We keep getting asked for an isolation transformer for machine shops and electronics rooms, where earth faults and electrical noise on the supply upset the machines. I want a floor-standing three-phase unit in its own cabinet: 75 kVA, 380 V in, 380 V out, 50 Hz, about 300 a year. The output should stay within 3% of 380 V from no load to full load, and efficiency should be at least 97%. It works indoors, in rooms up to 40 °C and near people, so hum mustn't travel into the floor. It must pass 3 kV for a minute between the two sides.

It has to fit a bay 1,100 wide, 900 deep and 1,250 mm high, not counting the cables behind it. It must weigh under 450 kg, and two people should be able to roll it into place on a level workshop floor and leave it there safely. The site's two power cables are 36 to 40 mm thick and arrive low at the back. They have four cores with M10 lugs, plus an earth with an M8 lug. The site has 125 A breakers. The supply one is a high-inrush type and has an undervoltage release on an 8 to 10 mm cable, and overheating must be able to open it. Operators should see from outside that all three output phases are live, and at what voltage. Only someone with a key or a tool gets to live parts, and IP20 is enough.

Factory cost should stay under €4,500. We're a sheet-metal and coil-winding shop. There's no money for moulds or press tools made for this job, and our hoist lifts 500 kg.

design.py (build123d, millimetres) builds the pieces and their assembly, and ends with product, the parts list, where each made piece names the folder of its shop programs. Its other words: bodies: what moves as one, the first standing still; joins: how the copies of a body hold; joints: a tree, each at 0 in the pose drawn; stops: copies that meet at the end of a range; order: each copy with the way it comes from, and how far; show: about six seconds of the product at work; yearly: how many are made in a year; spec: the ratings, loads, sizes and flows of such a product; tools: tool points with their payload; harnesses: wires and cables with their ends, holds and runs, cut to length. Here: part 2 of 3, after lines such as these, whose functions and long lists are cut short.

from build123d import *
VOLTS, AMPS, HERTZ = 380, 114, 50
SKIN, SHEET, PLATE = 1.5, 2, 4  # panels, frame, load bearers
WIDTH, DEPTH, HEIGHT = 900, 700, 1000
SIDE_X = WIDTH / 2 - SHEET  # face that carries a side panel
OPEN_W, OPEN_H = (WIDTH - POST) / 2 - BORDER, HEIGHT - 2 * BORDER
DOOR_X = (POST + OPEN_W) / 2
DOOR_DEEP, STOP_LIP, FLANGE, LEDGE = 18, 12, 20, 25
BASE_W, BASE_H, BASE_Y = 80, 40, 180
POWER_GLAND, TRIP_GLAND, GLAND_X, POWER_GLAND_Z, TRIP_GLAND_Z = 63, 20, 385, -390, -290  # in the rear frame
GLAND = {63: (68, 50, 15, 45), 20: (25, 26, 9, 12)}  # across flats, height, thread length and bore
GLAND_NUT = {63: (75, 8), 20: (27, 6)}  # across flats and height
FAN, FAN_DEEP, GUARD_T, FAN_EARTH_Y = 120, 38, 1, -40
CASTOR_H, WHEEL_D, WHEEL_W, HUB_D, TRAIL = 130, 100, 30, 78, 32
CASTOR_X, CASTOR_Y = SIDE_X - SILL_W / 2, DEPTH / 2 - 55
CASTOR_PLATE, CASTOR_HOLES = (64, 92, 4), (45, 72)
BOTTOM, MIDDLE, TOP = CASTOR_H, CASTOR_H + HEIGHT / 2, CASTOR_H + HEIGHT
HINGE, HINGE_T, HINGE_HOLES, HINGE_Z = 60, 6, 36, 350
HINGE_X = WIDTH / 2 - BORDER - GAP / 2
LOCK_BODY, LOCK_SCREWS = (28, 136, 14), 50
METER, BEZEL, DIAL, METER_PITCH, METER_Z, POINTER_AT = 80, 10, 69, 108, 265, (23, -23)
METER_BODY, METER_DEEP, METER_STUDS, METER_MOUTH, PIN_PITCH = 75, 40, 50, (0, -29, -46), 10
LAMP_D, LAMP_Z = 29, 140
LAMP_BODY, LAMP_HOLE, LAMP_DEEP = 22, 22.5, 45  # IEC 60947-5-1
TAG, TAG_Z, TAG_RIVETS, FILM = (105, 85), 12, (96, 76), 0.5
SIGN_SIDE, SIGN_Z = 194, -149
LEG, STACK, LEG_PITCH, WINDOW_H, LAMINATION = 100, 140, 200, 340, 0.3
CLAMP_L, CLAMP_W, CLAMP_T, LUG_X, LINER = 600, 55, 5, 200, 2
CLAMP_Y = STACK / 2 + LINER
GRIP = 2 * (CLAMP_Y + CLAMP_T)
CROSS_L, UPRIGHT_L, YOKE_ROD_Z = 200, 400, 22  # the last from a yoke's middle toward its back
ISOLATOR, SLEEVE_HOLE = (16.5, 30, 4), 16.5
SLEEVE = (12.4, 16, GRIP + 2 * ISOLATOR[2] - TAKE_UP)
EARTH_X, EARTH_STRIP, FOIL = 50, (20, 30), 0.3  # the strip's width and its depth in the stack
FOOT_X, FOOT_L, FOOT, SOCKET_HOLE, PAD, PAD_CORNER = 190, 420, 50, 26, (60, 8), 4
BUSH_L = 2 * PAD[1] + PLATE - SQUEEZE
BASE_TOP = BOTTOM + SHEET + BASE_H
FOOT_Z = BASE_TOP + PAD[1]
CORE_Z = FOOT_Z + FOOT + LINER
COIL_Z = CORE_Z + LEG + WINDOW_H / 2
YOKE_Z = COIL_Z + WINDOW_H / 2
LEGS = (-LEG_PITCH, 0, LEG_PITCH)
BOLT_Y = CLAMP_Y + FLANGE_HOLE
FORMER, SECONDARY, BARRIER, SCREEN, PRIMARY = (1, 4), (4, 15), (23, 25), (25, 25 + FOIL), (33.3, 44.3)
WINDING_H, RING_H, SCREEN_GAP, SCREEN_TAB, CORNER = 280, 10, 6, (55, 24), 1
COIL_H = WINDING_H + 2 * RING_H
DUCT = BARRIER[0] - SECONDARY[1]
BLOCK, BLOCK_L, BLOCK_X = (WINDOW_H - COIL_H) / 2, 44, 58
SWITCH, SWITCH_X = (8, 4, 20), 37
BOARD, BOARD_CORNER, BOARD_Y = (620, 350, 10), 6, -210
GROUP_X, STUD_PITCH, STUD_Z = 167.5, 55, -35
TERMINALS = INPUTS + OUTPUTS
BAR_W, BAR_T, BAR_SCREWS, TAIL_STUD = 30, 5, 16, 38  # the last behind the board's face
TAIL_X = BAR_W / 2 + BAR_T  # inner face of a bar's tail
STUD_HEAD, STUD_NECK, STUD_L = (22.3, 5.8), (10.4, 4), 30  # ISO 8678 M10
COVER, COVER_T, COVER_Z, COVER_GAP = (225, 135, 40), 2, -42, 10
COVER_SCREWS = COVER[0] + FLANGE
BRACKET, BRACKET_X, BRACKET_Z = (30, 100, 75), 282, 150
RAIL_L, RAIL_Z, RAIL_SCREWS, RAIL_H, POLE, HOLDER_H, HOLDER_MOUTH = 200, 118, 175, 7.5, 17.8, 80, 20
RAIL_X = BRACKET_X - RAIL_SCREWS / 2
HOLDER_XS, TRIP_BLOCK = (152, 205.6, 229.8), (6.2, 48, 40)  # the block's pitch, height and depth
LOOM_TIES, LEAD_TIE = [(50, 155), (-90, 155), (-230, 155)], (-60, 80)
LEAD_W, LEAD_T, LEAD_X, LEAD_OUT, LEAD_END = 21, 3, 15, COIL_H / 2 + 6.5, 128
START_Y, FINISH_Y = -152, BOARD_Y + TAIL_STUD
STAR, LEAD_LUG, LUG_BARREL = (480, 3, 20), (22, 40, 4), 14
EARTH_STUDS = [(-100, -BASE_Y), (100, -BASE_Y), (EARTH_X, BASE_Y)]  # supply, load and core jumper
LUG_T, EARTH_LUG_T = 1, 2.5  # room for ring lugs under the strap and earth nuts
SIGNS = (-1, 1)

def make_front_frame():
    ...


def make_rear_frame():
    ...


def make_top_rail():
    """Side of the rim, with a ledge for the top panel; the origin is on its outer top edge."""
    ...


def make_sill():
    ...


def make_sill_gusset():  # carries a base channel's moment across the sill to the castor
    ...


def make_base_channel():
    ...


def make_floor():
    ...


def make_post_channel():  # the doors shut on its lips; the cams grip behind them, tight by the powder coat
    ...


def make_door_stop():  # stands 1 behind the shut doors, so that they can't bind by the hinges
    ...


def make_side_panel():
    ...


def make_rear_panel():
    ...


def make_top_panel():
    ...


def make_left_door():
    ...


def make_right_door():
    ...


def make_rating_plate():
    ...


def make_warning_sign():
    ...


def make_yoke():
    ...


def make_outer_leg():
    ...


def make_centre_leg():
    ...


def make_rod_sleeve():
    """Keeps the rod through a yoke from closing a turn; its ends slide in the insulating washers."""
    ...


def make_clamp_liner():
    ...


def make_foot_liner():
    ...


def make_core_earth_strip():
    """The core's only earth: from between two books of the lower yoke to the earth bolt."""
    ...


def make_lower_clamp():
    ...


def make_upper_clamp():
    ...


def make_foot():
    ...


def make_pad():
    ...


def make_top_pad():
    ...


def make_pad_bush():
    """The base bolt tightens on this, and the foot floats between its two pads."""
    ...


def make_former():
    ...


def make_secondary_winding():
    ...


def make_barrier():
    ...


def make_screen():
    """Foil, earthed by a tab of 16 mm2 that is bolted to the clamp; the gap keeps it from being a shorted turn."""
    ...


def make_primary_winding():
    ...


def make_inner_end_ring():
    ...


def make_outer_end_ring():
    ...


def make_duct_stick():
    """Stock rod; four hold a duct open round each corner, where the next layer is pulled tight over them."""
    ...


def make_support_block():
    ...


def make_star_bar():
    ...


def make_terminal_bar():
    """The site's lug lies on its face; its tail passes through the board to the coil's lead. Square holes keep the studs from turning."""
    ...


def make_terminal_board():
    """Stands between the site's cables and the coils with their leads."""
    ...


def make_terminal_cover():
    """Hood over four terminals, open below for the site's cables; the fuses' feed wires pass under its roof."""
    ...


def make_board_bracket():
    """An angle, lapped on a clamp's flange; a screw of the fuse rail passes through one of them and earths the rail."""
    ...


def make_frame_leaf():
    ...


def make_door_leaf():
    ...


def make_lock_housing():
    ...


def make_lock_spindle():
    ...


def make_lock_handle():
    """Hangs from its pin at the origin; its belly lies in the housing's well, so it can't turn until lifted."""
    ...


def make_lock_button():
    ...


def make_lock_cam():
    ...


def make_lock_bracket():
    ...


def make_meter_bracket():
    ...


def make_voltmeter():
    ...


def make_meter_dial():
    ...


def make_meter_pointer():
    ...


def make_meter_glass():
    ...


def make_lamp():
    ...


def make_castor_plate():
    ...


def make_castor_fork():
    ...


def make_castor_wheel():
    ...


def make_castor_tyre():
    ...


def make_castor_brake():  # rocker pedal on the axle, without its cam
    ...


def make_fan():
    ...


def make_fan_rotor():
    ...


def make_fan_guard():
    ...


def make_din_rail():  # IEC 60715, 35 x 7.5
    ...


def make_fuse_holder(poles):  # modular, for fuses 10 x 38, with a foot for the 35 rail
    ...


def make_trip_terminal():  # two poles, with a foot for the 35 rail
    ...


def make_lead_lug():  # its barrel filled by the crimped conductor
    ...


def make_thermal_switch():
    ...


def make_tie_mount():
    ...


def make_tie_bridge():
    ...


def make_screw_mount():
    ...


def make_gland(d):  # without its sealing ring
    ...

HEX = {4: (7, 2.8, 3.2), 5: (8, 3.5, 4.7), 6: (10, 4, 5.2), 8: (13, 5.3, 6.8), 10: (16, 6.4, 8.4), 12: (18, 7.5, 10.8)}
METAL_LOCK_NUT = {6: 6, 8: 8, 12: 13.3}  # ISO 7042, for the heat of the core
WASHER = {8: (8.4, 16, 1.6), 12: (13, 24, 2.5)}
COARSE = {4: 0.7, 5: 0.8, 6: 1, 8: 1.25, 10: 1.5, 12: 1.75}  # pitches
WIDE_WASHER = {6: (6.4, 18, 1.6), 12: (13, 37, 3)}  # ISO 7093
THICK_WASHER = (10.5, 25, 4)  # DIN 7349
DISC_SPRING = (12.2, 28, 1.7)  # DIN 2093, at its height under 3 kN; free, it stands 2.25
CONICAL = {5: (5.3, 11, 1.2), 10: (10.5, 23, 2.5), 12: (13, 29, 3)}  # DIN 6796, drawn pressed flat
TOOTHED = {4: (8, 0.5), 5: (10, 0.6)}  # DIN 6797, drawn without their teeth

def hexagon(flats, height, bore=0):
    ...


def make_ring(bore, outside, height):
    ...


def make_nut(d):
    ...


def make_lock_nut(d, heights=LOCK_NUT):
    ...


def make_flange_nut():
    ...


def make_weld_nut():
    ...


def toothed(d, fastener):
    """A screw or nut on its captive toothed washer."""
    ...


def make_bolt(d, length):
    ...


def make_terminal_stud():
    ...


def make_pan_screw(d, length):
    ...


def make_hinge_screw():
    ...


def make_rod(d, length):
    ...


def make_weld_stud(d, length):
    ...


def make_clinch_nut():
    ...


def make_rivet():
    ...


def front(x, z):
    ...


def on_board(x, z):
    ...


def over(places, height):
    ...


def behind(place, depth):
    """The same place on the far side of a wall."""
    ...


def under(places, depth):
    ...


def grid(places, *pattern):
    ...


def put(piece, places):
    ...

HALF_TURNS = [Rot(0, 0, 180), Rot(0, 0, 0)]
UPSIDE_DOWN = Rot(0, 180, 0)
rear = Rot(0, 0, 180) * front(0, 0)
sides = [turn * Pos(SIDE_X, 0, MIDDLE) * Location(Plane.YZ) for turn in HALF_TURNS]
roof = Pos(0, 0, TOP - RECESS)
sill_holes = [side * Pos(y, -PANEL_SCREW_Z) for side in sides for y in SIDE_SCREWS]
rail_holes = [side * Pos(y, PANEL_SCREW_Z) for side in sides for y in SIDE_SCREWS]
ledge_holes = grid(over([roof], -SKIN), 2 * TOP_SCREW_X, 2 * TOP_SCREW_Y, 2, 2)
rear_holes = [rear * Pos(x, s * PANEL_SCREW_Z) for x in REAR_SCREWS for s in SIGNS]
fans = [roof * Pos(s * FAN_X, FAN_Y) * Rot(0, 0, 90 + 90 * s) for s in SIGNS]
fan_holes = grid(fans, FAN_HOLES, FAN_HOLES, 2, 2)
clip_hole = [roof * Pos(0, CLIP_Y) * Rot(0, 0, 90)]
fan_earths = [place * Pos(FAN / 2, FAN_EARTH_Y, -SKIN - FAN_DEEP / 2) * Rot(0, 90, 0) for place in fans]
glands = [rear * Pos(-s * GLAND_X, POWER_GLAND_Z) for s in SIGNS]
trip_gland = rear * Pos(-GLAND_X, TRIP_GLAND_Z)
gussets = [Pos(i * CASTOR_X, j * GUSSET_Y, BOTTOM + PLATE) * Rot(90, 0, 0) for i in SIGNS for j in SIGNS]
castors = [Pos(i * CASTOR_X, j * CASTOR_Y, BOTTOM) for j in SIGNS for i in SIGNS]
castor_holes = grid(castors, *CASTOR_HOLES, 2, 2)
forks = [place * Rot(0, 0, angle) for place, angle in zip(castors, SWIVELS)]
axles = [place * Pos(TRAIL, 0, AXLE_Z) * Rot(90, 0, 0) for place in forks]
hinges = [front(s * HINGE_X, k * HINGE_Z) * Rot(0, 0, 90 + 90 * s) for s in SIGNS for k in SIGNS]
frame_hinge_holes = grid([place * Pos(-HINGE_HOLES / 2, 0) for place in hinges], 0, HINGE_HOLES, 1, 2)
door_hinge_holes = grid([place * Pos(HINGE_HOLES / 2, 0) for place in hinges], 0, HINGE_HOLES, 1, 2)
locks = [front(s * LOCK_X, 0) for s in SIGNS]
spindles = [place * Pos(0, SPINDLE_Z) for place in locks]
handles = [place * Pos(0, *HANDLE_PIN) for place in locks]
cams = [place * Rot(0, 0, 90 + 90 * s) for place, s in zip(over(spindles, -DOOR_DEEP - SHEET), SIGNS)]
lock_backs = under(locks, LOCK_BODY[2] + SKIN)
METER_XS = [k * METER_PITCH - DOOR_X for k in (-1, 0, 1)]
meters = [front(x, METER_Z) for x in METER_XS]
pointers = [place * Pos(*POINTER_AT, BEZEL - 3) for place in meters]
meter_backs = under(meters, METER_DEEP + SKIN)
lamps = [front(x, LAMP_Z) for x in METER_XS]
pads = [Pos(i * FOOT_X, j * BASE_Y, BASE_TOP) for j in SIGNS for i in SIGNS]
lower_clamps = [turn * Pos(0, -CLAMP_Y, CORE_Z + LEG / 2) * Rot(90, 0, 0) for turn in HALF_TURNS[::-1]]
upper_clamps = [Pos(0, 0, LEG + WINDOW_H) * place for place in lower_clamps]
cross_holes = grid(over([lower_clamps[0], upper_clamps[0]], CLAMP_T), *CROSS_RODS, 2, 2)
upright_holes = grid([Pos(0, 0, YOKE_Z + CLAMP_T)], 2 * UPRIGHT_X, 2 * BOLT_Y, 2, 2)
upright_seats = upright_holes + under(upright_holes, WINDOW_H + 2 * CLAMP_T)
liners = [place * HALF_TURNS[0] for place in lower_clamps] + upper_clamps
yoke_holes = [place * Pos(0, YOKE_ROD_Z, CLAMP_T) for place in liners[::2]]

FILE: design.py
yoke_seats = yoke_holes + under(yoke_holes, GRIP)
rod_seats = cross_holes + under(cross_holes, GRIP) + over(upright_seats, DISC_SPRING[2]) + over(yoke_seats, ISOLATOR[2])
foot_holes = grid([Pos(0, 0, CORE_Z + CLAMP_T)], 2 * FOOT_X, 2 * BOLT_Y, 2, 2)
bond_hole = Pos(-EARTH_X, BOLT_Y, CORE_Z + CLAMP_T)
strip_seat = bond_hole * Pos(0, 0, -CLAMP_T - WASHER[8][2] - FOIL)
screen_holes = [Pos(x, BOLT_Y, CORE_Z + LEG) for x in LEGS]
coils = [Pos(x, 0, COIL_Z) for x in LEGS]
primaries = [place * UPSIDE_DOWN for place in coils]  # their ends come out below and the secondaries' above, so that no leads cross
inner_ends, outer_ends = ([place * Pos(0, 0, s * (WINDING_H + RING_H) / 2) for place in places for s in SIGNS] for places in (coils, primaries))
blocks = grid([place * Pos(0, 0, s * (COIL_H + BLOCK) / 2) for s in SIGNS for place in coils], 2 * BLOCK_X, STACK + BLOCK_L, 2, 2)
switches = [Pos(x, -STACK / 2 - SECONDARY[1] - SWITCH[1] / 2, COIL_Z + (WINDING_H - SWITCH[2]) / 2)
            for x in [*[leg - SWITCH_X for leg in LEGS], SWITCH_X]]  # three trip, one starts the fans
corners = [spot * Rot(0, 0, angle) for spot, angle in zip(GridLocations(LEG - 2 * CORNER, STACK - 2 * CORNER, 2, 2), (180, 90, 270, 0))]
sticks = [place * corner * Rot(0, 0, 30 * k) * Pos(CORNER + layer[1] + DUCT / 2, 0)
          for layer in (SECONDARY, SCREEN) for place in coils for corner in corners for k in range(4)]  # the inner ducts' come first

circuits = [primaries[1], coils[1]]
stars = [place * Pos(LEGS[0] + LEAD_X + (STAR[0] - LEAD_W) / 2, START_Y - (LEAD_T + STAR[1]) / 2, LEAD_END + STAR[2] / 2) for place in circuits]
terminals = [on_board(x, 0) for x in TERMINALS]
studs = [place * Pos(0, STUD_Z) for place in terminals]
tail_studs = [place * Pos(TAIL_X, 0, -TAIL_STUD) * Rot(0, 90, 0) for place in terminals]
lead_lugs = [place * HALF_TURNS[k // 4] for k, place in enumerate(over(tail_studs, BAR_T))]
stud_seats = over(studs, BAR_T) + over(lead_lugs, LEAD_LUG[2])
bar_holes = grid(terminals, 0, BAR_SCREWS, 1, 2)
din_holes = grid([on_board(RAIL_X, RAIL_Z)], RAIL_SCREWS, 0, 2, 1)
fixing_backs = under(bar_holes + din_holes[:1], BOARD[2]) + under(din_holes[1:], BOARD[2] + PLATE)
brackets = [on_board(0, 0) * turn * Pos(s * BRACKET_X, BRACKET_Z) for turn in HALF_TURNS for s in SIGNS]
covers = [on_board(s * GROUP_X, COVER_Z) for s in SIGNS]
holders = over([on_board(x, RAIL_Z) for x in HOLDER_XS], RAIL_H)

# Strap studs, tie mounts and bridges: the copy that carries each, and its place
STRAP_Z, STILE_X, LOOM_Z = -270, WIDTH / 2 - 25, (METER_Z + LAMP_Z) / 2 - 15
BOND_X, BOND_Z, RISER_X = 270, -160, 135
QUARTER = Rot(0, 0, 90)
earth_studs = [Pos(x, y, BASE_TOP) for x, y in EARTH_STUDS]
earth_seats = over(earth_studs, 1) + over([bond_hole], HEX[8][2])
STRAP_STUDS = {
    "left door": ("Left door-1", behind(front(60 - HINGE_X, STRAP_Z), SKIN)),
    "right door": ("Right door-1", behind(front(HINGE_X - 60, STRAP_Z), SKIN)),
    "left post": ("Front frame-1", behind(front(-STILE_X, STRAP_Z + 200), SHEET)),
    "right post": ("Front frame-1", behind(front(STILE_X, STRAP_Z + 200), SHEET)),
    "upper post": ("Front frame-1", behind(front(-STILE_X, METER_Z - 20), SHEET)),
    "top": ("Top panel-1", behind(roof * Pos(-200, -180), SKIN)),
    "left panel": ("Side panel-1", behind(sides[0] * Pos(BASE_Y, BOND_Z), 0)),
    "right panel": ("Side panel-2", behind(sides[1] * Pos(-BASE_Y, BOND_Z), 0)),
    "rear panel": ("Rear panel-1", behind(rear * Pos(-BOND_X, BOND_Z), 0)),
    "left base": ("Base channel-1", Pos(-BOND_X, -BASE_Y, BASE_TOP)),
    "right base": ("Base channel-1", Pos(BOND_X, -BASE_Y, BASE_TOP)),
    "rear base": ("Base channel-2", Pos(BOND_X, BASE_Y, BASE_TOP)),
    **{f"fan {k}": ("Top panel-1", behind(place * Pos(110, -110), SKIN)) for k, place in enumerate(fans, 1)},
}
MOUNTS = {
    "door 1": ("Left door-1", behind(front(35 - HINGE_X, LOOM_Z - 20) * QUARTER, SKIN)),
    "door 2": ("Left door-1", behind(front(METER_XS[1] - METER / 2, LOOM_Z), SKIN)),
    "door 3": ("Left door-1", behind(front(METER_XS[2] - METER / 2, LOOM_Z), SKIN)),
    "post": ("Front frame-1", Pos(-SIDE_X, 28 - DEPTH / 2, MIDDLE + LOOM_Z - 20) * Rot(0, 90, 0)),
}
BRIDGES = {  # of steel and welded on, as clamp and top run too hot for adhesive
    **{f"clamp {k}": ("Upper clamp-1", upper_clamps[0] * Pos(place.position.X + 40, -10, CLAMP_T)) for k, place in enumerate(switches, 1)},
    "riser": ("Upper clamp-1", upper_clamps[0] * Pos(RISER_X, 35, CLAMP_T) * QUARTER),
    "top front": ("Top panel-1", behind(roof * Pos(RISER_X, -60) * QUARTER, SKIN)),
    "top rear": ("Top panel-1", behind(roof * Pos(0, 60) * QUARTER, SKIN)),
}
FITTINGS = {"Strap stud": STRAP_STUDS, "Tie mount": MOUNTS, "Tie bridge": BRIDGES}
strap_studs, mounts, bridges = ([place for _, place in table.values()] for table in FITTINGS.values())

if __name__ == "__main__":
    assembly = Compound(children=[
        front(0, 0) * make_front_frame(),  # Front frame-1
        rear * make_rear_frame(),  # Rear frame-1
        *put(make_top_rail(), [turn * Pos(SIDE_X, 0, TOP) for turn in HALF_TURNS]),  # Top rail
        *put(make_sill(), [turn * Pos(CASTOR_X, 0, BOTTOM) for turn in HALF_TURNS]),  # Sill
        *put(make_sill_gusset(), gussets),  # Sill gusset
        Pos(0, 0, BOTTOM) * make_floor(),  # Floor-1
        *put(make_base_channel(), [Pos(0, s * BASE_Y, BASE_TOP) for s in SIGNS]),  # Base channel
        *put(make_weld_nut(), under(pads, PLATE)),  # Weld nut
        front(0, 0) * Pos(0, 0, -SHEET) * make_post_channel(),  # Post channel-1
        *put(make_door_stop(), [front(0, 0) * turn * Pos(0, OPEN_H / 2, -SHEET) for turn in HALF_TURNS]),  # Door stop
        *put(make_side_panel(), over(sides, SKIN)),  # Side panel
        rear * Pos(0, 0, SKIN) * make_rear_panel(),  # Rear panel-1
        roof * make_top_panel(),  # Top panel-1
        *put(make_clinch_nut(), under(sill_holes, PLATE) + under(rail_holes + ledge_holes + rear_holes, SHEET)),  # Clinch nut
        *put(toothed(5, make_pan_screw(5, 10)), over(sill_holes + rail_holes + ledge_holes + rear_holes, SKIN)),  # Panel screw
        *put(make_gland(POWER_GLAND), glands),  # Cable gland
        *put(hexagon(*GLAND_NUT[POWER_GLAND], POWER_GLAND), under(glands, SHEET)),  # Gland nut
        trip_gland * make_gland(TRIP_GLAND),  # Trip gland-1
        behind(trip_gland, SHEET) * hexagon(*GLAND_NUT[TRIP_GLAND], TRIP_GLAND),  # Trip gland nut-1
        *put(make_castor_plate(), castors),  # Castor plate
        *put(make_castor_fork(), forks),  # Castor fork
        *put(make_castor_wheel(), axles),  # Castor wheel
        *put(make_castor_tyre(), axles),  # Castor tyre
        *put(make_castor_brake(), over(axles[:2], WHEEL_W / 2 + 5)),  # Castor brake
        *put(make_bolt(8, 20), over(castor_holes, PLATE)),  # Castor bolt
        *put(make_lock_nut(8), under(castor_holes, CASTOR_PLATE[2])),  # Castor nut
        front(-DOOR_X, 0) * make_left_door(),  # Left door-1
        front(DOOR_X, 0) * make_right_door(),  # Right door-1
        *put(make_frame_leaf(), hinges),  # Hinge frame leaf
        *put(make_door_leaf(), hinges),  # Hinge door leaf
        *put(make_hinge_screw(), over(door_hinge_holes + frame_hinge_holes, HINGE_T)),  # Hinge screw
        *put(make_lock_nut(6), under(door_hinge_holes, SKIN) + under(frame_hinge_holes, SHEET)),  # Hinge nut
        *put(make_lock_housing(), locks),  # Lock housing
        *put(make_lock_spindle(), spindles),  # Lock spindle
        *put(make_lock_handle(), handles),  # Lock handle
        *put(make_lock_button(), [place * Pos(0, -49, -4) for place in locks]),  # Lock button
        *put(make_lock_cam(), cams),  # Lock cam
        *put(toothed(5, make_pan_screw(5, 12)), under(cams, 3)),  # Cam screw
        *put(make_lock_bracket(), lock_backs),  # Lock bracket
        *put(toothed(4, make_pan_screw(4, 8)), grid(lock_backs, 0, LOCK_SCREWS, 1, 2)),  # Lock screw
        *put(make_voltmeter(), meters),  # Voltmeter
        *put(make_meter_dial(), over(meters, BEZEL - 5)),  # Meter dial
        *put(make_meter_pointer(), pointers),  # Meter pointer
        *put(make_meter_glass(), over(meters, BEZEL - 2)),  # Meter glass
        *put(make_meter_bracket(), meter_backs),  # Meter bracket
        *put(make_lock_nut(4), grid(meter_backs, METER_STUDS, 0, 2, 1)),  # Meter nut
        *put(make_lamp(), lamps),  # Lamp
        *put(make_ring(LAMP_BODY, 30, 8), under(lamps, SKIN)),  # Lamp nut
        front(-DOOR_X, TAG_Z) * make_rating_plate(),  # Rating plate-1
        *put(make_rivet(), grid(over([front(-DOOR_X, TAG_Z)], FILM), *TAG_RIVETS, 2, 2)),  # Rivet
        front(DOOR_X, SIGN_Z) * make_warning_sign(),  # Warning sign-1
        *put(make_fan(), over(fans, -SKIN)),  # Fan
        *put(make_fan_rotor(), over(fans, -SKIN - FAN_DEEP / 2)),  # Fan rotor
        *put(toothed(4, make_pan_screw(4, 50)), fan_holes),  # Fan screw
        *put(toothed(4, make_pan_screw(4, 8)), over(fan_earths, LUG_T)),  # Fan earth screw
        *put(make_fan_guard(), under(fans, SKIN + FAN_DEEP)),  # Fan guard
        *put(toothed(4, make_nut(4)), under(fan_holes, SKIN + FAN_DEEP + GUARD_T)),  # Fan nut
        *put(make_screw_mount(), under(clip_hole, SKIN)),  # Tie saddle
        *put(make_pan_screw(4, 10), clip_hole),  # Saddle screw
        *put(make_lock_nut(4), under(clip_hole, SKIN + 1.5)),  # Saddle nut
        *put(make_pad(), pads),  # Pad
        *put(make_foot(), [turn * Pos(FOOT_X, 0, FOOT_Z) for turn in HALF_TURNS]),  # Foot
        *put(make_pad_bush(), pads),  # Pad bush
        *put(make_top_pad(), over(pads, PAD[1] + PLATE)),  # Top pad
        *put(make_ring(*WIDE_WASHER[12]), over(pads, BUSH_L)),  # Base washer
        *put(make_ring(*CONICAL[12]), over(pads, BUSH_L + WIDE_WASHER[12][2])),  # Base lock washer
        *put(make_bolt(12, 40), over(pads, BUSH_L + WIDE_WASHER[12][2] + CONICAL[12][2])),  # Base bolt
        *put(make_bolt(12, 30), foot_holes),  # Foot bolt
        *put(make_lock_nut(12, METAL_LOCK_NUT), under(foot_holes, CLAMP_T + LINER + PLATE)),  # Foot nut
        *put(make_foot_liner(), [Pos(s * FOOT_X, 0, CORE_Z) for s in SIGNS]),  # Foot liner
        *put(make_yoke(), [Pos(0, 0, CORE_Z + LEG) * UPSIDE_DOWN, Pos(0, 0, YOKE_Z)]),  # Yoke
        *put(make_outer_leg(), [coils[0] * UPSIDE_DOWN, coils[2]]),  # Outer leg
        coils[1] * make_centre_leg(),  # Centre leg-1
        *put(make_lower_clamp(), lower_clamps),  # Lower clamp
        *put(make_upper_clamp(), upper_clamps),  # Upper clamp
        *put(make_clamp_liner(), liners),  # Clamp liner
        *put(make_rod(12, CROSS_L), over(cross_holes, (CROSS_L - GRIP) / 2)),  # Cross rod
        *put(make_rod(12, UPRIGHT_L), over(upright_holes, (UPRIGHT_L - WINDOW_H) / 2 - CLAMP_T)),  # Upright rod
        *put(make_ring(*DISC_SPRING), upright_seats),  # Disc spring
        *put(make_rod(12, CROSS_L), over(yoke_holes, (CROSS_L - GRIP) / 2)),  # Yoke rod
        *put(make_rod_sleeve(), under(yoke_holes, (GRIP - SLEEVE[2]) / 2)),  # Rod sleeve
        *put(make_ring(*ISOLATOR), yoke_seats),  # Insulating washer
        *put(make_ring(*WASHER[12]), rod_seats),  # Rod washer
        *put(make_lock_nut(12, METAL_LOCK_NUT), over(rod_seats, WASHER[12][2])),  # Rod nut
        *put(make_support_block(), blocks),  # Support block
        *put(make_former(), coils),  # Former
        *put(make_secondary_winding(), coils),  # Secondary winding
        *put(make_barrier(), coils),  # Barrier
        *put(make_screen(), coils),  # Screen
        *put(make_bolt(6, 16), under(screen_holes, CLAMP_T)),  # Screen bolt
        *put(make_ring(*WIDE_WASHER[6]), over(screen_holes, FOIL)),  # Screen washer
        *put(make_lock_nut(6, METAL_LOCK_NUT), over(screen_holes, FOIL + WIDE_WASHER[6][2])),  # Screen nut
        *put(make_primary_winding(), primaries),  # Primary winding
        *put(make_inner_end_ring(), inner_ends),  # Inner end ring
        *put(make_outer_end_ring(), outer_ends),  # Outer end ring
        *put(make_duct_stick(), sticks),  # Duct stick
        *put(make_thermal_switch(), switches[:3]),  # Trip switch
        switches[3] * make_thermal_switch(),  # Thermal switch-1
        *put(make_star_bar(), stars),  # Star bar
        on_board(0, 0) * make_terminal_board(),  # Terminal board-1
        *put(make_board_bracket(), over(brackets, -BOARD[2])),  # Board bracket
        *put(make_ring(*WASHER[8]), brackets),  # Board washer
        *put(make_bolt(8, 30), over(brackets, WASHER[8][2])),  # Board bolt
        *put(make_lock_nut(8, METAL_LOCK_NUT), under(brackets, BOARD[2] + PLATE)),  # Board nut
        *put(make_terminal_bar(), terminals),  # Terminal bar
        *put(make_terminal_stud(), under(studs + tail_studs, 0)),  # Terminal stud
        *put(make_lead_lug(), lead_lugs),  # Lead lug
        *put(make_ring(*THICK_WASHER), stud_seats),  # Terminal washer
        *put(make_ring(*CONICAL[10]), over(stud_seats, THICK_WASHER[2])),  # Conical washer
        *put(make_nut(10), over(stud_seats, THICK_WASHER[2] + CONICAL[10][2])),  # Terminal nut
        *put(make_terminal_cover(), covers),  # Terminal cover
        *put(make_pan_screw(5, 12), grid(over(covers, COVER_T), COVER_SCREWS, 0, 2, 1)),  # Cover screw
        *put(make_pan_screw(5, 25), over(bar_holes, BAR_T) + over(din_holes, 1)),  # Fixing screw
        *put(make_ring(*CONICAL[5]), fixing_backs),  # Fixing washer
        *put(make_nut(5), over(fixing_backs, CONICAL[5][2])),  # Fixing nut
        on_board(RAIL_X, RAIL_Z) * make_din_rail(),  # DIN rail-1
        holders[0] * make_fuse_holder(4),  # Meter fuse holder-1
        holders[1] * make_fuse_holder(2),  # Fan fuse holder-1
        holders[2] * make_trip_terminal(),  # Trip terminal-1
        *put(make_weld_stud(8, 25), earth_studs),  # Earth stud
        strip_seat * make_core_earth_strip(),  # Core earth strip-1
        behind(bond_hole, CLAMP_T) * make_ring(*WASHER[8]),  # Earth washer-1
        behind(strip_seat, 0) * make_bolt(8, 30),  # Earth bolt-1
        bond_hole * make_nut(8),  # Earth back nut-1
        *put(make_flange_nut(), over(earth_seats, EARTH_LUG_T)),  # Earth nut
        *put(make_weld_stud(6, 14), strap_studs),  # Strap stud
        *put(make_lock_nut(6), over(strap_studs, 1 + LUG_T)),  # Strap nut
        *put(make_tie_mount(), mounts),  # Tie mount
        *put(make_tie_bridge(), bridges),  # Tie bridge
    ])


# The product's data

PX, NX, PY, NY, PZ, NZ = (1, 0, 0), (-1, 0, 0), (0, 1, 0), (0, -1, 0), (0, 0, 1), (0, 0, -1)
GREY, BLACK = "#cfd0cc paint", "black paint"
CASTOR = "swivel plate castor 100 mm, 200 kg, side brake on the front pair"
HINGE_UNIT = "die-cast zinc surface hinge 60 x 60, 180 degrees"
LOCK = "keyed swing-handle cam lock 36 x 144, quarter turn, sprung handle with catch"
VOLTMETER = "moving-iron panel voltmeter 80 x 80, 0-300 V AC, 2 W"
LAMP = "green LED pilot lamp 22 mm, 220 V AC 1 W"
FAN_UNIT = "axial fan 120 x 38, 220 V AC 20 W, 160 m3/h, impedance protected"
FAN_EARTH_THREAD = {"male": False, "d": 4, "pitch": COARSE[4], "from": [FAN / 2, FAN_EARTH_Y, -FAN_DEEP / 2], "to": [FAN / 2 - 8, FAN_EARTH_Y, -FAN_DEEP / 2]}
RAIL_UNITS = ("Meter fuse holder-1", "Fan fuse holder-1", "Trip terminal-1")
SWITCHES = ["Trip switch-1", "Trip switch-2", "Trip switch-3", "Thermal switch-1"]


def some(name, count, batch=0):
    """Names of one batch of copies; batch 0 is the first."""
    return [f"{name}-{batch * count + k + 1}" for k in range(count)]


def nth(k, *names):
    return [f"{name}-{k + 1}" for name in names]


def made(material, finish, *names):
    return {name: {"folder": name.lower().replace(" ", "_"), "material": material, "finish": finish} for name in names}


def bought(name, finish, material, *threads):
    return {"bought": name, "finish": finish, "material": material, "threads": list(threads)}


def thread(male, d, pitch, z0, z1, x=0, y=0):
    return {"male": male, "d": d, "pitch": pitch, "from": [x, y, z0], "to": [x, y, z1]}


def point(place, x=0, y=0, z=0):
    return [round(v, 3) for v in (place * Pos(x, y, z)).position]


def way(place, x=0, y=0, z=0):
    return [round(v, 6) for v in (place * Pos(x, y, z)).position - place.position]


def hinge(name, on, place, axis=PZ, **more):
    """A joint that moves the body of the same name."""
    return {"name": name, "type": "hinge", "on": on, "moves": name, "at": point(place), "axis": way(place, *axis), **more}


def joined(kind, copies, to):
    return [[copy, to, kind] for copy in copies]


def fit(side, travel, *batches):
    """One step for each copy or list of copies, all from the same side."""
    return [{"put": [batch] if isinstance(batch, str) else batch, "from": side, "travel": travel} for batch in batches]


def wind(*batches):
    return [{"put": batch, "in_place": "wound"} for batch in batches]


def group(name, first, *steps):
    return {"group": name, "steps": [{"put": [first]}, *steps]}


pieces = {
    **made("steel DC01", GREY, "Front frame", "Rear frame", "Top rail", "Floor", "Post channel", "Door stop"),
    **made("steel DC01", GREY, "Side panel", "Rear panel", "Top panel", "Left door", "Right door"),
    **made("mild steel S235", GREY, "Sill", "Sill gusset", "Base channel"),
    **made("mild steel S235", "zinc steel", "Pad bush"),
    **made("mild steel S235", BLACK, "Foot", "Lower clamp", "Upper clamp", "Board bracket"),
    **made("aluminium 5052-H32", "aluminium", "Rating plate"),
    **made("polyester film", "#dcc81e plastic", "Warning sign"),
    **made("rubber NBR", "black rubber", "Pad", "Top pad"),
    **made("grain-oriented electrical steel", "steel", "Yoke", "Outer leg", "Centre leg"),
    **made("copper winding", "copper", "Secondary winding", "Primary winding"),
    **made("insulation winding", "#e0cf9a plastic", "Former", "Barrier", "Inner end ring", "Outer end ring"),
    **made("pultruded GRP", "#b5402f plastic", "Duct stick", "Support block"),
    **made("filament-wound GRP", "#b9bd62 plastic", "Rod sleeve"),
    **made("G10 laminate", "#b9bd62 plastic", "Terminal board", "Clamp liner", "Foot liner"),
    **made("PC V0", "clear", "Terminal cover"),
    **made("copper ETP", "tin", "Terminal bar", "Core earth strip"),
    **made("copper ETP", "copper", "Star bar"),
    "Screen": {"folder": "screen", "material": "copper ETP", "finish": "copper", "flexible": True},  # foil, wrapped on by hand
    **dict.fromkeys(("Castor plate", "Castor fork", "Castor brake"), bought(CASTOR, "zinc steel", "steel")),
    "Castor wheel": bought(CASTOR, "#6b6b68 plastic", "PA6"),
    "Castor tyre": bought(CASTOR, "black plastic", "polyurethane"),
    **dict.fromkeys(("Hinge frame leaf", "Hinge door leaf"), bought(HINGE_UNIT, BLACK, "zinc")),
    "Lock housing": bought(LOCK, BLACK, "zinc", *[thread(False, 4, 0.7, -LOCK_BODY[2], 8 - LOCK_BODY[2], y=s * LOCK_SCREWS / 2) for s in SIGNS]),
    "Lock spindle": bought(LOCK, BLACK, "zinc", thread(False, 5, 0.8, -DOOR_DEEP - SHEET - 3, 9 - DOOR_DEEP - SHEET)),
    "Lock handle": bought(LOCK, BLACK, "zinc"),
    "Lock button": bought(LOCK, "chrome", "zinc"),
    "Lock cam": bought("flat cam 57 mm, square 8", "zinc steel", "steel"),
    "Lock bracket": bought("rear bracket, supplied with the lock", "zinc steel", "steel"),
    "Voltmeter": {**bought(VOLTMETER, "black plastic", "ABS V0", *[thread(True, 4, 0.7, -METER_DEEP, -METER_DEEP - 8, x=s * METER_STUDS / 2) for s in SIGNS]), "grams": 180},
    "Meter dial": bought(VOLTMETER, "#e8eef6 paint", "aluminium"),
    "Meter pointer": bought(VOLTMETER, BLACK, "aluminium"),
    "Meter glass": bought(VOLTMETER, "clear", "glass"),
    "Meter bracket": bought("rear bracket, supplied with the meter", "zinc steel", "steel"),
    "Lamp": bought(LAMP, "#14b877 plastic", "PC V0", thread(True, LAMP_BODY, 1.5, 0, -LAMP_DEEP)),
    "Lamp nut": bought("ring nut M22 x 1.5", "black plastic", "PA6 V0", thread(False, LAMP_BODY, 1.5, 0, 8)),
    "Fan": {**bought(FAN_UNIT, BLACK, "aluminium", FAN_EARTH_THREAD), "grams": 400},
    "Fan rotor": bought(FAN_UNIT, "black plastic", "PBT-GF30 V0"),
    "Fan guard": bought("stamped finger guard 120 x 120", "zinc steel", "steel"),
    "Thermal switch": bought("sleeved bimetal thermal switch 250 V 5 A, closes at 75 C, with leads", "white plastic", "PPS-GF40"),
    "Trip switch": bought("bimetal thermal switch 250 V 5 A in a 4 kV sleeve, opens at 180 C, with leads", "white plastic", "PPS-GF40"),
    "Trip terminal": bought("two-pole DIN rail terminal block 4 mm2, 500 V", "grey plastic", "PA6 V0"),
    "DIN rail": bought("DIN rail 35 x 7.5, slotted, 200 long", "zinc steel", "steel"),
    "Meter fuse holder": bought("modular fuse holder 3P+N 500 V with fuses 10 x 38 gG 2 A", "white plastic", "PA6 V0"),
    "Fan fuse holder": bought("modular fuse holder 1P+N 500 V with fuse 10 x 38 gG 2 A", "white plastic", "PA6 V0"),
    **{name: bought(f"cable gland M{d} x 1.5 for cables {cables}", "grey plastic", "PA6", thread(True, d, 1.5, 0, -GLAND[d][2]))
       for name, d, cables in (("Cable gland", POWER_GLAND, "34 to 45, with a reducing insert from 27"), ("Trip gland", TRIP_GLAND, "6 to 12"))},
    **{name: bought(f"lock nut M{d} x 1.5", "grey plastic", "PA6", thread(False, d, 1.5, 0, GLAND_NUT[d][1]))
       for name, d in (("Gland nut", POWER_GLAND), ("Trip gland nut", TRIP_GLAND))},
    "Tie mount": bought("self-adhesive cable tie mount 20 x 20", "white plastic", "PA6"),
    "Tie bridge": bought("weld-on cable tie bridge 24 x 8", "steel", "steel DC01"),
    "Tie saddle": bought("screw-on cable tie mount", "white plastic", "PA6"),
    "Weld nut": bought("weld nut DIN 929 M12", "steel", "mild steel S235", thread(False, 12, 1.75, -0.6, 10)),
    "Earth stud": bought("flanged earthing weld stud M8 x 25", "stainless steel", "stainless steel 304", thread(True, 8, 1.25, 1, 25)),
    "Strap stud": bought("flanged earthing weld stud M6 x 14", "stainless steel", "stainless steel 304", thread(True, 6, 1, 1, 14)),
    "Hinge screw": {"bought": "ISO10642 M6x20", "finish": "zinc steel"},
    "Insulating washer": bought("glass epoxy washer 16.5 x 30 x 4", "#b9bd62 plastic", "G10 laminate"),
    "Base washer": bought("wide washer ISO 7093 M12", "zinc steel", "steel"),
    "Screen washer": bought("wide washer ISO 7093 M6", "zinc steel", "steel"),
    "Terminal washer": bought("thick washer DIN 7349 M10", "zinc steel", "steel"),
    "Terminal stud": bought("cup head square neck bolt ISO 8678 M10 x 30, 8.8", "zinc steel", "steel", thread(True, 10, COARSE[10], -STUD_NECK[1], -STUD_L)),
    "Lead lug": bought("tubular crimp lug 50 mm2, M10", "tin", "copper ETP"),
    "Disc spring": bought("disc spring DIN 2093 28 x 12.2 x 1.5, free height 2.25", "blackened steel", "spring steel"),
    "Earth nut": bought("serrated flange nut DIN 6923 M8", "zinc steel", "steel", thread(False, 8, COARSE[8], 0, 8)),
    "Fan nut": bought("nut M4 with captive toothed washer", "zinc steel", "steel", thread(False, 4, COARSE[4], 0, TOOTHED[4][1] + HEX[4][2])),
    **{name: bought(f"conical washer DIN 6796 M{d}", "zinc steel", "spring steel")
       for name, d in (("Fixing washer", 5), ("Conical washer", 10), ("Base lock washer", 12))},
    **{name: bought(f"pan head screw M{d} x {length} with captive toothed washer", "zinc steel", "steel", thread(True, d, COARSE[d], 0, TOOTHED[d][1] - length))
       for name, d, length in (("Panel screw", 5, 10), ("Cam screw", 5, 12), ("Lock screw", 4, 8), ("Fan screw", 4, 50), ("Fan earth screw", 4, 8))},
    **{name: bought(f"all-metal lock nut ISO 7042 M{d}", "zinc steel", "steel", thread(False, d, COARSE[d], 0, METAL_LOCK_NUT[d]))
       for name, d in (("Screen nut", 6), ("Board nut", 8), ("Foot nut", 12), ("Rod nut", 12))},
    **{name: {"bought": standard} for standard, names in {
        "CLINCH M5": ["Clinch nut"], "RIVET 3x2": ["Rivet"],
        "ISO7045 M4x10": ["Saddle screw"], "ISO7045 M5x12": ["Cover screw"], "ISO7045 M5x25": ["Fixing screw"],
        "ISO4017 M6x16": ["Screen bolt"], "ISO4017 M8x20": ["Castor bolt"], "ISO4017 M8x30": ["Board bolt", "Earth bolt"],
        "ISO4017 M12x30": ["Foot bolt"], "ISO4017 M12x40": ["Base bolt"],
        f"ROD M12x{CROSS_L}": ["Cross rod", "Yoke rod"], f"ROD M12x{UPRIGHT_L}": ["Upright rod"],
        "ISO10511 M4": ["Meter nut", "Saddle nut"], "ISO7040 M6": ["Hinge nut", "Strap nut"], "ISO7040 M8": ["Castor nut"],
        "ISO4032 M5": ["Fixing nut"], "ISO4032 M8": ["Earth back nut"], "ISO4032 M10": ["Terminal nut"],
        "ISO7089 M8": ["Board washer", "Earth washer"], "ISO7089 M12": ["Rod washer"],
    }.items() for name in names},
}

bodies, joints, stops, joins = {"cabinet": ["Front frame-1"]}, [], [], []

# Doors: the handle lifts, turns the cam a quarter, and the door swings until the hinge's leaves meet
DOORS = ("Left door-1", "Right door-1")
for k, (side, s) in enumerate(zip(("left", "right"), SIGNS)):
    door, cam, handle = f"{side} door", f"{side} cam", f"{side} handle"
    bodies[door] = [DOORS[k], *nth(k, "Lock housing", "Lock button", "Lock bracket", "Strap stud", "Strap nut"), *some("Lock screw", 2, k),
                    *some("Hinge door leaf", 2, k), *some("Hinge screw", 4, k), *some("Hinge nut", 4, k)]
    bodies[cam], bodies[handle] = nth(k, "Lock spindle", "Lock cam", "Cam screw"), nth(k, "Lock handle")
    joints += [hinge(door, "cabinet", front(s * HINGE_X, HINGE_Z) * Pos(0, 0, HINGE_T), (0, s, 0), range=[0, 180], after={handle: 30, cam: 90}),
               hinge(cam, door, spindles[k], (0, 0, s), range=[0, 90], after={handle: 30}, holds_by=nth(k, "Lock spindle", "Lock housing")),
               hinge(handle, cam, handles[k], NX, range=[0, 30], holds_by=nth(k, "Lock handle", "Lock spindle"))]
    stops += [{"joint": door, "at": 0, "between": [DOORS[k], "Post channel-1"]},
              {"joint": door, "at": 180, "between": nth(2 * k, "Hinge door leaf", "Hinge frame leaf")}]
bodies["right door"] += ["Warning sign-1"]
bodies["left door"] += ["Rating plate-1", *some("Rivet", 4), *some("Meter nut", 6)]
for k in range(3):
    bodies["left door"] += nth(k, "Voltmeter", "Meter dial", "Meter glass", "Meter bracket", "Lamp", "Lamp nut", "Tie mount")
    bodies[f"pointer {k + 1}"] = nth(k, "Meter pointer")
    joints += [hinge(f"pointer {k + 1}", "left door", pointers[k], NZ, range=[0, 90], holds_by="load")]  # the voltage, against a hairspring
for k in range(2):
    bodies[f"fan {k + 1}"], bodies[f"brake {k + 1}"] = nth(k, "Fan rotor"), nth(k, "Castor brake")
    joints += [hinge(f"fan {k + 1}", "cabinet", fans[k] * Pos(0, 0, -FAN_DEEP / 2))]
for k in range(4):
    bodies[f"swivel {k + 1}"], bodies[f"wheel {k + 1}"] = nth(k, "Castor fork"), nth(k, "Castor wheel", "Castor tyre")
    joints += [hinge(f"swivel {k + 1}", "cabinet", castors[k] * Pos(0, 0, -15)), hinge(f"wheel {k + 1}", f"swivel {k + 1}", axles[k])]
joints += [hinge(f"brake {k}", f"swivel {k}", axles[k - 1] * Pos(0, 0, WHEEL_W / 2 + 6), range=[0, 20], holds_by=[f"Castor brake-{k}", f"Castor fork-{k}"]) for k in (1, 2)]

# Welds are MIG stitches, ground flush where they show; weld nuts are projection welded, and studs go on with a stud gun
for frame in ("Front frame-1", "Rear frame-1"):
    joins += joined("weld", ["Floor-1", *some("Sill", 2), *some("Top rail", 2)], frame)
for k in range(2):
    joins += joined("weld", ["Floor-1", *some("Sill", 2), *some("Weld nut", 2, k)], f"Base channel-{k + 1}")
    joins += joined("weld", some("Sill gusset", 2, k), f"Sill-{k + 1}") + joined("press", some("Clinch nut", 3, k), f"Sill-{k + 1}")
    joins += joined("press", some("Clinch nut", 3, k + 2) + some("Clinch nut", 2, k + 6), f"Top rail-{k + 1}")
joins += joined("press", some("Clinch nut", 8, 2), "Rear frame-1")
joins += joined("weld", ["Post channel-1", *some("Door stop", 2)], "Front frame-1")
joins += joined("weld", some("Earth stud", 2), "Base channel-1") + [["Earth stud-3", "Base channel-2", "weld"]]
for k, clamp in enumerate(("Lower clamp-1", "Upper clamp-1")):
    joins += joined("weld", some("Board bracket", 2, k), clamp) + joined("glue", some("Pad", 4)[k::2], f"Foot-{k + 1}")
for name, kind in (("Strap stud", "weld"), ("Tie bridge", "weld"), ("Tie mount", "glue")):
    joins += [[f"{name}-{k}", on, kind] for k, (on, _) in enumerate(FITTINGS[name].values(), 1)]
joins += [["Warning sign-1", "Right door-1", "glue"]]
joins += [[*nth(k, "Castor tyre", "Castor wheel"), "glue"] for k in range(4)]  # the tread comes cast on its hub
joins += [[*nth(k, name, "Voltmeter"), "glue"] for k in range(3) for name in ("Meter dial", "Meter glass")]  # they come fixed in the case
joins += joined("snap", RAIL_UNITS, "DIN rail-1")

# Coils: each layer is wound tight on the last. The windings' starts are torch brazed to the star bars, and the joints are taped.
coil_groups = []
for k in range(3):
    former, secondary, barrier, screen, primary = nth(k, "Former", "Secondary winding", "Barrier", "Screen", "Primary winding")
    inner_sticks, outer_sticks = some("Duct stick", 16, k), some("Duct stick", 16, k + 3)
    inner_rings, outer_rings = some("Inner end ring", 2, k), some("Outer end ring", 2, k)
    joins += joined("glue", [former, *inner_rings, *inner_sticks, SWITCHES[k]], secondary) + joined("glue", [screen, *inner_sticks], barrier)
    joins += joined("glue", outer_sticks, screen) + joined("glue", outer_rings + outer_sticks, primary)
    joins += [[primary, "Star bar-1", "solder"], [secondary, "Star bar-2", "solder"]]
    for level, clamp in enumerate(("Lower clamp", "Upper clamp")):
        for n, block in enumerate(some("Support block", 4, k + 3 * level)):
            joins += joined("glue", [outer_rings[1 - level], f"{clamp}-{n % 2 + 1}"], block)
    coil_groups += [group(f"coil {k + 1}", former, *wind([secondary], inner_rings), *fit(NZ, 320, inner_sticks), *wind([barrier], [screen]),
                          *fit(NZ, 340, outer_sticks), *wind([primary], outer_rings))]
joins += [["Thermal switch-1", "Secondary winding-2", "glue"], *[[*nth(k, "Rod sleeve", "Yoke rod"), "glue"] for k in range(2)]]


def rod_nuts(batch, side):
    return fit(side, 30, some("Rod washer", 4, batch), some("Rod nut", 4, batch))


def yoke_rod(k):
    """The rod of the lower (0) or upper (1) yoke goes in from behind."""
    seats = (("Insulating washer", k + 1), ("Rod washer", k + 25), ("Rod nut", k + 25))
    return [*fit(PY, 220, *nth(k, "Rod sleeve", "Yoke rod"), *[f"{name}-{n + 2}" for name, n in seats]),
            *fit(NY, 80, *[f"{name}-{n}" for name, n in seats])]


def led(path, *batches):
    """One step for each list of copies, all by the same path."""
    return [{"put": batch, "path": path} for batch in batches]


def mounts_on(*copies):
    return [f"Tie mount-{k}" for k, (on, _) in enumerate(MOUNTS.values(), 1) if on in copies]


def door_fittings(k):
    return [*fit(PY, 40, nth(k, "Strap stud")), *fit(NY, 50, nth(k, "Lock housing", "Lock spindle", "Lock handle", "Lock button")),
            *fit(PY, 40, nth(k, "Lock bracket"), some("Lock screw", 2, k))]


STUD_PARTS = ("Terminal washer", "Conical washer", "Terminal nut")
CASTOR_PARTS = ("Castor plate", "Castor fork", "Castor wheel", "Castor tyre")
# Weldments are coated before anything is screwed or stuck to them, and the transformer is dipped before its board goes on.
order = [
    # The welded cabinet, on its castors
    *[group(f"sill {k + 1}", f"Sill-{k + 1}", *fit(side, 10, some("Clinch nut", 3, k)), *fit(PZ, 50, some("Sill gusset", 2, k)))
      for k, side in enumerate((PX, NX))],
    *[group(f"rail {k + 1}", f"Top rail-{k + 1}", *fit(side, 10, some("Clinch nut", 3, k + 2)), *fit(NZ, 10, some("Clinch nut", 2, k + 6)))
      for k, side in enumerate((PX, NX))],
    group("front", "Front frame-1", *fit(PY, 20, some("Door stop", 2), "Post channel-1", some("Strap stud", 5)[2:])),
    group("rear", "Rear frame-1", *fit(NY, 10, some("Clinch nut", 8, 2))),
    {"put": some("Base channel", 2)},
    *fit(NZ, 50, some("Weld nut", 4), "Floor-1"), *fit(PZ, 40, some("Earth stud", 3), some("Strap stud", 3, 3)),
    *fit(NX, 100, "@sill 1"), *fit(PX, 100, "@sill 2"), *fit(NY, 100, "@front"), *fit(PY, 100, "@rear"), *fit(PZ, 100, "@rail 1", "@rail 2"),
    *fit(NZ, 50, *[nth(k, *CASTOR_PARTS, "Castor brake") for k in (0, 1)], *[nth(k, *CASTOR_PARTS) for k in (2, 3)]),
    *[{"put": some("Castor bolt", 8, k), "path": [[0, 0, 80], [0, -s * 100, 0]]} for k, s in enumerate(SIGNS)],
    *[{"put": some("Castor nut", 16)[k::4], "path": [[0, 0, -13], [SIGNS[k // 2] * 100, 0, 0]]} for k in range(4)],

    *fit(PY, 50, [*some("Cable gland", 2), "Trip gland-1"]), *fit(NY, 30, [*some("Gland nut", 2), "Trip gland nut-1"]),
    # The transformer, built aside and hoisted in
    *coil_groups,
    *[group(f"foot {k + 1}", f"Foot-{k + 1}", *fit(NZ, 20, some("Pad", 4)[k::2])) for k in range(2)],
    group("lower front clamp", "Lower clamp-1", *fit(NY, 60, some("Board bracket", 2))),
    group("upper front clamp", "Upper clamp-1", *fit(NY, 60, some("Board bracket", 2, 1), some("Tie bridge", 5))),
    group("board", "Terminal board-1", *fit(NY, 60, some("Terminal stud", 8), some("Terminal bar", 8), some("Fixing screw", 16)),
          *fit(PY, 60, some("Fixing washer", 16), some("Fixing nut", 16)), *fit(NY, 40, *[some(name, 8) for name in STUD_PARTS]),
          *led([[-32, 0, 0], [0, 40, 0]], some("Terminal stud", 8, 1))),
    group("transformer", "Yoke-1", *fit(PZ, 120, [*some("Outer leg", 2), "Centre leg-1"]),
          *fit(NY, 60, "Clamp liner-1", "@lower front clamp"), *fit(PY, 220, "Clamp liner-2", "Lower clamp-2", some("Cross rod", 4)),
          *rod_nuts(0, NY), *rod_nuts(2, PY), *yoke_rod(0),  # drawn to 5 kN each
          *fit(NZ, 60, some("Foot liner", 2), "@foot 1", "@foot 2", "Earth washer-1", "Core earth strip-1", "Earth bolt-1"),
          *fit(PZ, 30, "Earth back nut-1", "Earth nut-4", some("Foot bolt", 4)[::2], some("Foot bolt", 4)[1::2]), *fit(NZ, 22, some("Foot nut", 4)),
          *fit(PZ, 480, some("Support block", 12), "@coil 1", "@coil 2", "@coil 3"),
          *led([[0, 0, -20], [0, 60, 0]], some("Screen bolt", 3)), *led([[0, 0, 12], [0, 60, 0]], some("Screen washer", 3), some("Screen nut", 3)),
          *fit(NX, 620, "Star bar-1"), *fit(PX, 620, "Star bar-2"),
          *fit(PZ, 200, SWITCHES, some("Support block", 12, 1), "Yoke-2", some("Clamp liner", 2, 1), "@upper front clamp"),
          *fit(PY, 220, "Upper clamp-2", some("Cross rod", 4, 1)), *rod_nuts(1, NY), *rod_nuts(3, PY), *yoke_rod(1),
          *fit(PZ, 520, some("Upright rod", 4), some("Disc spring", 4)), *fit(NZ, 30, some("Disc spring", 4, 1)),
          *rod_nuts(4, PZ), *rod_nuts(5, NZ),  # drawn until the springs have their height; then the upper clamps are tightened
          *fit(NY, 80, "@board", some("Board washer", 4), some("Board bolt", 4), "DIN rail-1", some("Fixing screw", 2, 8)),
          *led([[0, 16, 0], [0, 0, 60]], ["Fixing washer-17"], ["Fixing nut-17"]),
          *led([[0, 16, 0], [60, 0, 0]], ["Board nut-1", "Board nut-4"], ["Fixing washer-18"], ["Fixing nut-18"]),
          *led([[0, 16, 0], [-60, 0, 0]], ["Board nut-2", "Board nut-3"]),
          *[step for k, s in enumerate(SIGNS)
            for step in led([[26, 0, 0], [0, 0, -s * 60], [s * 300, 0, 0]], some("Lead lug", 4, k))],
          *[step for k, s in enumerate(SIGNS) for name, off in zip(STUD_PARTS, (22, 18, 15))
            for step in led([[off, 0, 0], [0, 0, -s * 40], [s * 300, 0, 0]], some(name, 4, k + 2))],
          *fit(NY, 50, *RAIL_UNITS, some("Terminal cover", 2), some("Cover screw", 4))),
    *fit(PZ, 1000, "@transformer"), *fit(PZ, 70, some("Pad bush", 4)),
    *[step for k, s in enumerate(SIGNS)
      for step in led([[0, 0, 12], [0, s * 70, 0]], *[some(name, 2, k) for name in ("Top pad", "Base washer", "Base lock washer")])],
    *fit(PZ, 80, some("Base bolt", 4)), *led([[0, 0, 30], [0, -250, 0]], some("Earth nut", 2)),
    *fit(PZ, 50, "Earth nut-3", some("Strap nut", 3, 3)),
    # Doors
    group("left door", "Left door-1", *door_fittings(0), *fit(NY, 60, "Rating plate-1", some("Rivet", 4), some("Lamp", 3)),
          *fit(NY, 70, *[nth(k, "Voltmeter", "Meter dial", "Meter pointer", "Meter glass") for k in range(3)]),
          *fit(PY, 70, some("Meter bracket", 3), some("Meter nut", 6), some("Lamp nut", 3), mounts_on("Left door-1"))),
    group("right door", "Right door-1", *door_fittings(1), *fit(NY, 20, "Warning sign-1")),
    *fit(NY, 100, "@left door", "@right door", *[nth(k, "Hinge frame leaf", "Hinge door leaf") for k in range(4)], some("Hinge screw", 16)),
    *fit(PY, 80, some("Hinge nut", 16), some("Lock cam", 2), some("Cam screw", 2), some("Strap nut", 5), mounts_on("Front frame-1")),
    # Top and panels
    group("top", "Top panel-1", *fit(NZ, 50, some("Tie bridge", 7)[5:], *[[f"{name}-{k}" for k in (6, 13, 14)] for name in ("Strap stud", "Strap nut")]),
          *fit(NZ, 50, *[nth(k, "Fan", "Fan rotor") for k in range(2)], some("Fan guard", 2), "Tie saddle-1"),
          *fit(PX, 20, "Fan earth screw-1"), *fit(NX, 20, "Fan earth screw-2"),
          *fit(PZ, 50, [*some("Fan screw", 8), "Saddle screw-1"]), *fit(NZ, 20, [*some("Fan nut", 8), "Saddle nut-1"])),
    *fit(PZ, 120, "@top", some("Panel screw", 4, 3)),
    *[group(name, STRAP_STUDS[name][0], *fit(side, 30, f"Strap stud-{k}", f"Strap nut-{k}"))
      for name, side, k in (("left panel", PX, 7), ("right panel", NX, 8), ("rear panel", NY, 9))],
    *fit(NX, 50, "@left panel", some("Panel screw", 3) + some("Panel screw", 3, 2)),
    *fit(PX, 50, "@right panel", some("Panel screw", 3, 1) + some("Panel screw", 3, 3)),
    *fit(PY, 50, "@rear panel", some("Panel screw", 8, 2)),
]

# Wiring; meters, lamps and fans lie between an output phase and the output neutral, at 220 V


def end(on, by, at, out, row, **more):
    return {"on": on, "by": by, "at": at, "out": out, "row": row, **more}


def ties(*names):
    return {name: {"tie": f"{piece}-{k}", "at": point(place, z=8.5), "along": way(place, x=1)}
            for piece, table in FITTINGS.items() for k, (name, (_, place)) in enumerate(table.items(), 1) if name in names}


def board_tie(x, z, out):
    return {"tie": "Terminal board-1", "at": point(on_board(x, z), z=out), "along": PX}


def rail_end(k, side):
    """The lower (-1) or upper (1) terminals of a unit on the rail."""
    pitch, height = TRIP_BLOCK[:2] if k == 2 else (POLE, HOLDER_H)
    return end(RAIL_UNITS[k], "ferrule", point(holders[k], 0, side * height / 2, HOLDER_MOUTH), (0, 0, side), PX, pitch=pitch)


def out_of_duct(switch):
    """The way of a switch's wires from the mouth of its duct round the clamp's flange."""
    x, y, z, outside = switch.position.X, switch.position.Y, YOKE_Z - BLOCK / 2, -CLAMP_Y - CLAMP_W - 8
    return [[x, y - 1, z - 6], [x, y - 12, z], [x, outside + 5, z], [x, outside, z + BLOCK], [x + 5, 5 - BOLT_Y, YOKE_Z + 38]]


def coil_leads(k, name, phases, lengths):
    """Cables from the primaries (0) or secondaries (1) to their terminals; the welded joints are sleeved, and the long lead is tied."""
    s, (to_tie, *to_bars) = SIGNS[k], lengths
    windings = some(("Primary winding", "Secondary winding")[k], 3)[::s]
    starts = [(coil, point(circuits[k], x - LEAD_X, FINISH_Y, LEAD_END)) for coil, x in zip(windings, LEGS)]
    starts += [(f"Star bar-{k + 1}", point(stars[k], (STAR[0] - LEAD_W) / 2, 0, -STAR[2] / 2))]
    barrels = [point(place, 0, LEAD_LUG[1], LUG_BARREL / 2) for place in lead_lugs[4 * k:]]
    return {"name": f"{name} leads", "after": f"Lead lug-{4 * k + 1}",
            "ends": {**{f"coil{i}": end(on, "weld", at, (0, 0, -s), PX, after="Star bar-2") for i, (on, at) in enumerate(starts, 1)},
                     **{f"bar{i}": end(f"Terminal bar-{4 * k + i}", "ring M10", at, (0, 0, s), PX, drawn=f"Lead lug-{4 * k + i}")
                        for i, at in enumerate(barrels[:4], 1)}},
            "holds": {"tie": board_tie(s * LEAD_TIE[0], s * LEAD_TIE[1], -BOARD[2] - 7)},
            "runs": [["coil1", to_tie, "tie", to_bars[0], "bar1"], *[[f"coil{i}", to_bars[i - 1], f"bar{i}"] for i in (2, 3, 4)]],
            "wires": [[f"{name} {phase}", f"coil{i}.1", f"bar{i}.1", f"50 mm2 silicone {COLOURS[phase]}", AMPS]
                      for i, phase in enumerate((*phases, "N"), 1)]}


def fan_earth(k):
    stud = STRAP_STUDS[f"fan {k + 1}"][1]
    return {"name": f"Fan earth {k + 1}", "after": "Saddle nut-1",
            "ends": {"fan": end(f"Fan-{k + 1}", "ring M4", point(fan_earths[k]), way(fans[k], y=-1), way(fans[k], x=1)),
                     "stud": end(f"Strap stud-{k + 13}", "ring M6", point(stud, z=1), way(fans[k], x=-1), NZ)},
            "runs": [["fan", 85, "stud"]], "wires": [["PE", "fan.1", "stud.1", "1.5 mm2 silicone green-yellow", 0]]}


def strap(name, ways_out, *run):
    """An earth strap between two studs."""
    first, last = ways_out
    ends = {stud: end(f"Strap stud-{k}", "ring M6", point(place, z=1), ways_out[stud], way(place, z=1))
            for k, (stud, (_, place)) in enumerate(STRAP_STUDS.items(), 1) if stud in ways_out}
    return {"name": name, "after": "@top", "ends": ends, "runs": [[first, *run, last]],
            "wires": [["PE", f"{first}.1", f"{last}.1", "2.5 mm2 flex green-yellow", 0]]}


COLOURS = {"L1": "brown", "L2": "black", "L3": "grey", "N": "blue", "FANS": "red", "TRIP": "orange"}
NEUTRALS = ["fuse.4", "meter1.2", "lamp1.2", "meter2.2", "lamp2.2", "meter3.2", "lamp3.2"]
FAN_PLUG = {"by": "Mini-Fit 2", "at": point(BRIDGES["riser"][1], 70, 0, 8.5), "row": PX, "pitch": 4.2}  # parted through the right door before the top is lifted


def wire_list(kind, amps, *links):
    return [[net, a, b, f"{kind} {COLOURS[net.split()[0]]}", amps] for net, a, b in links]


harnesses = [
    coil_leads(0, "Input", ("L3", "L2", "L1"), (190, 146, 180, 94, 113)),
    coil_leads(1, "Output", ("L1", "L2", "L3"), (190, 210, 250, 102, 95)),
    {"name": "Fuse feed", "after": "Trip terminal-1",
     "ends": {**{key: end(bar, "ring M5", point(place, z=BAR_T), PZ, NY) for key, bar, place in zip("abcn", some("Terminal bar", 4, 1), bar_holes[9::2])},
              "meters": rail_end(0, -1), "fans": rail_end(1, -1)},
     "runs": [["a", 100, "meters"], ["b", 62, "meters"], ["c", 62, "fans"], ["n", 80, "fans"], ["fans", 70, "meters"]],
     "wires": wire_list("1.5 mm2 silicone", 0.2, ("L1", "a.1", "meters.1"), ("L2", "b.1", "meters.2"), ("L3", "c.1", "fans.1"),
                        ("N", "n.1", "fans.2"), ("L3", "fans.1", "meters.3"), ("N", "fans.2", "meters.4"))},
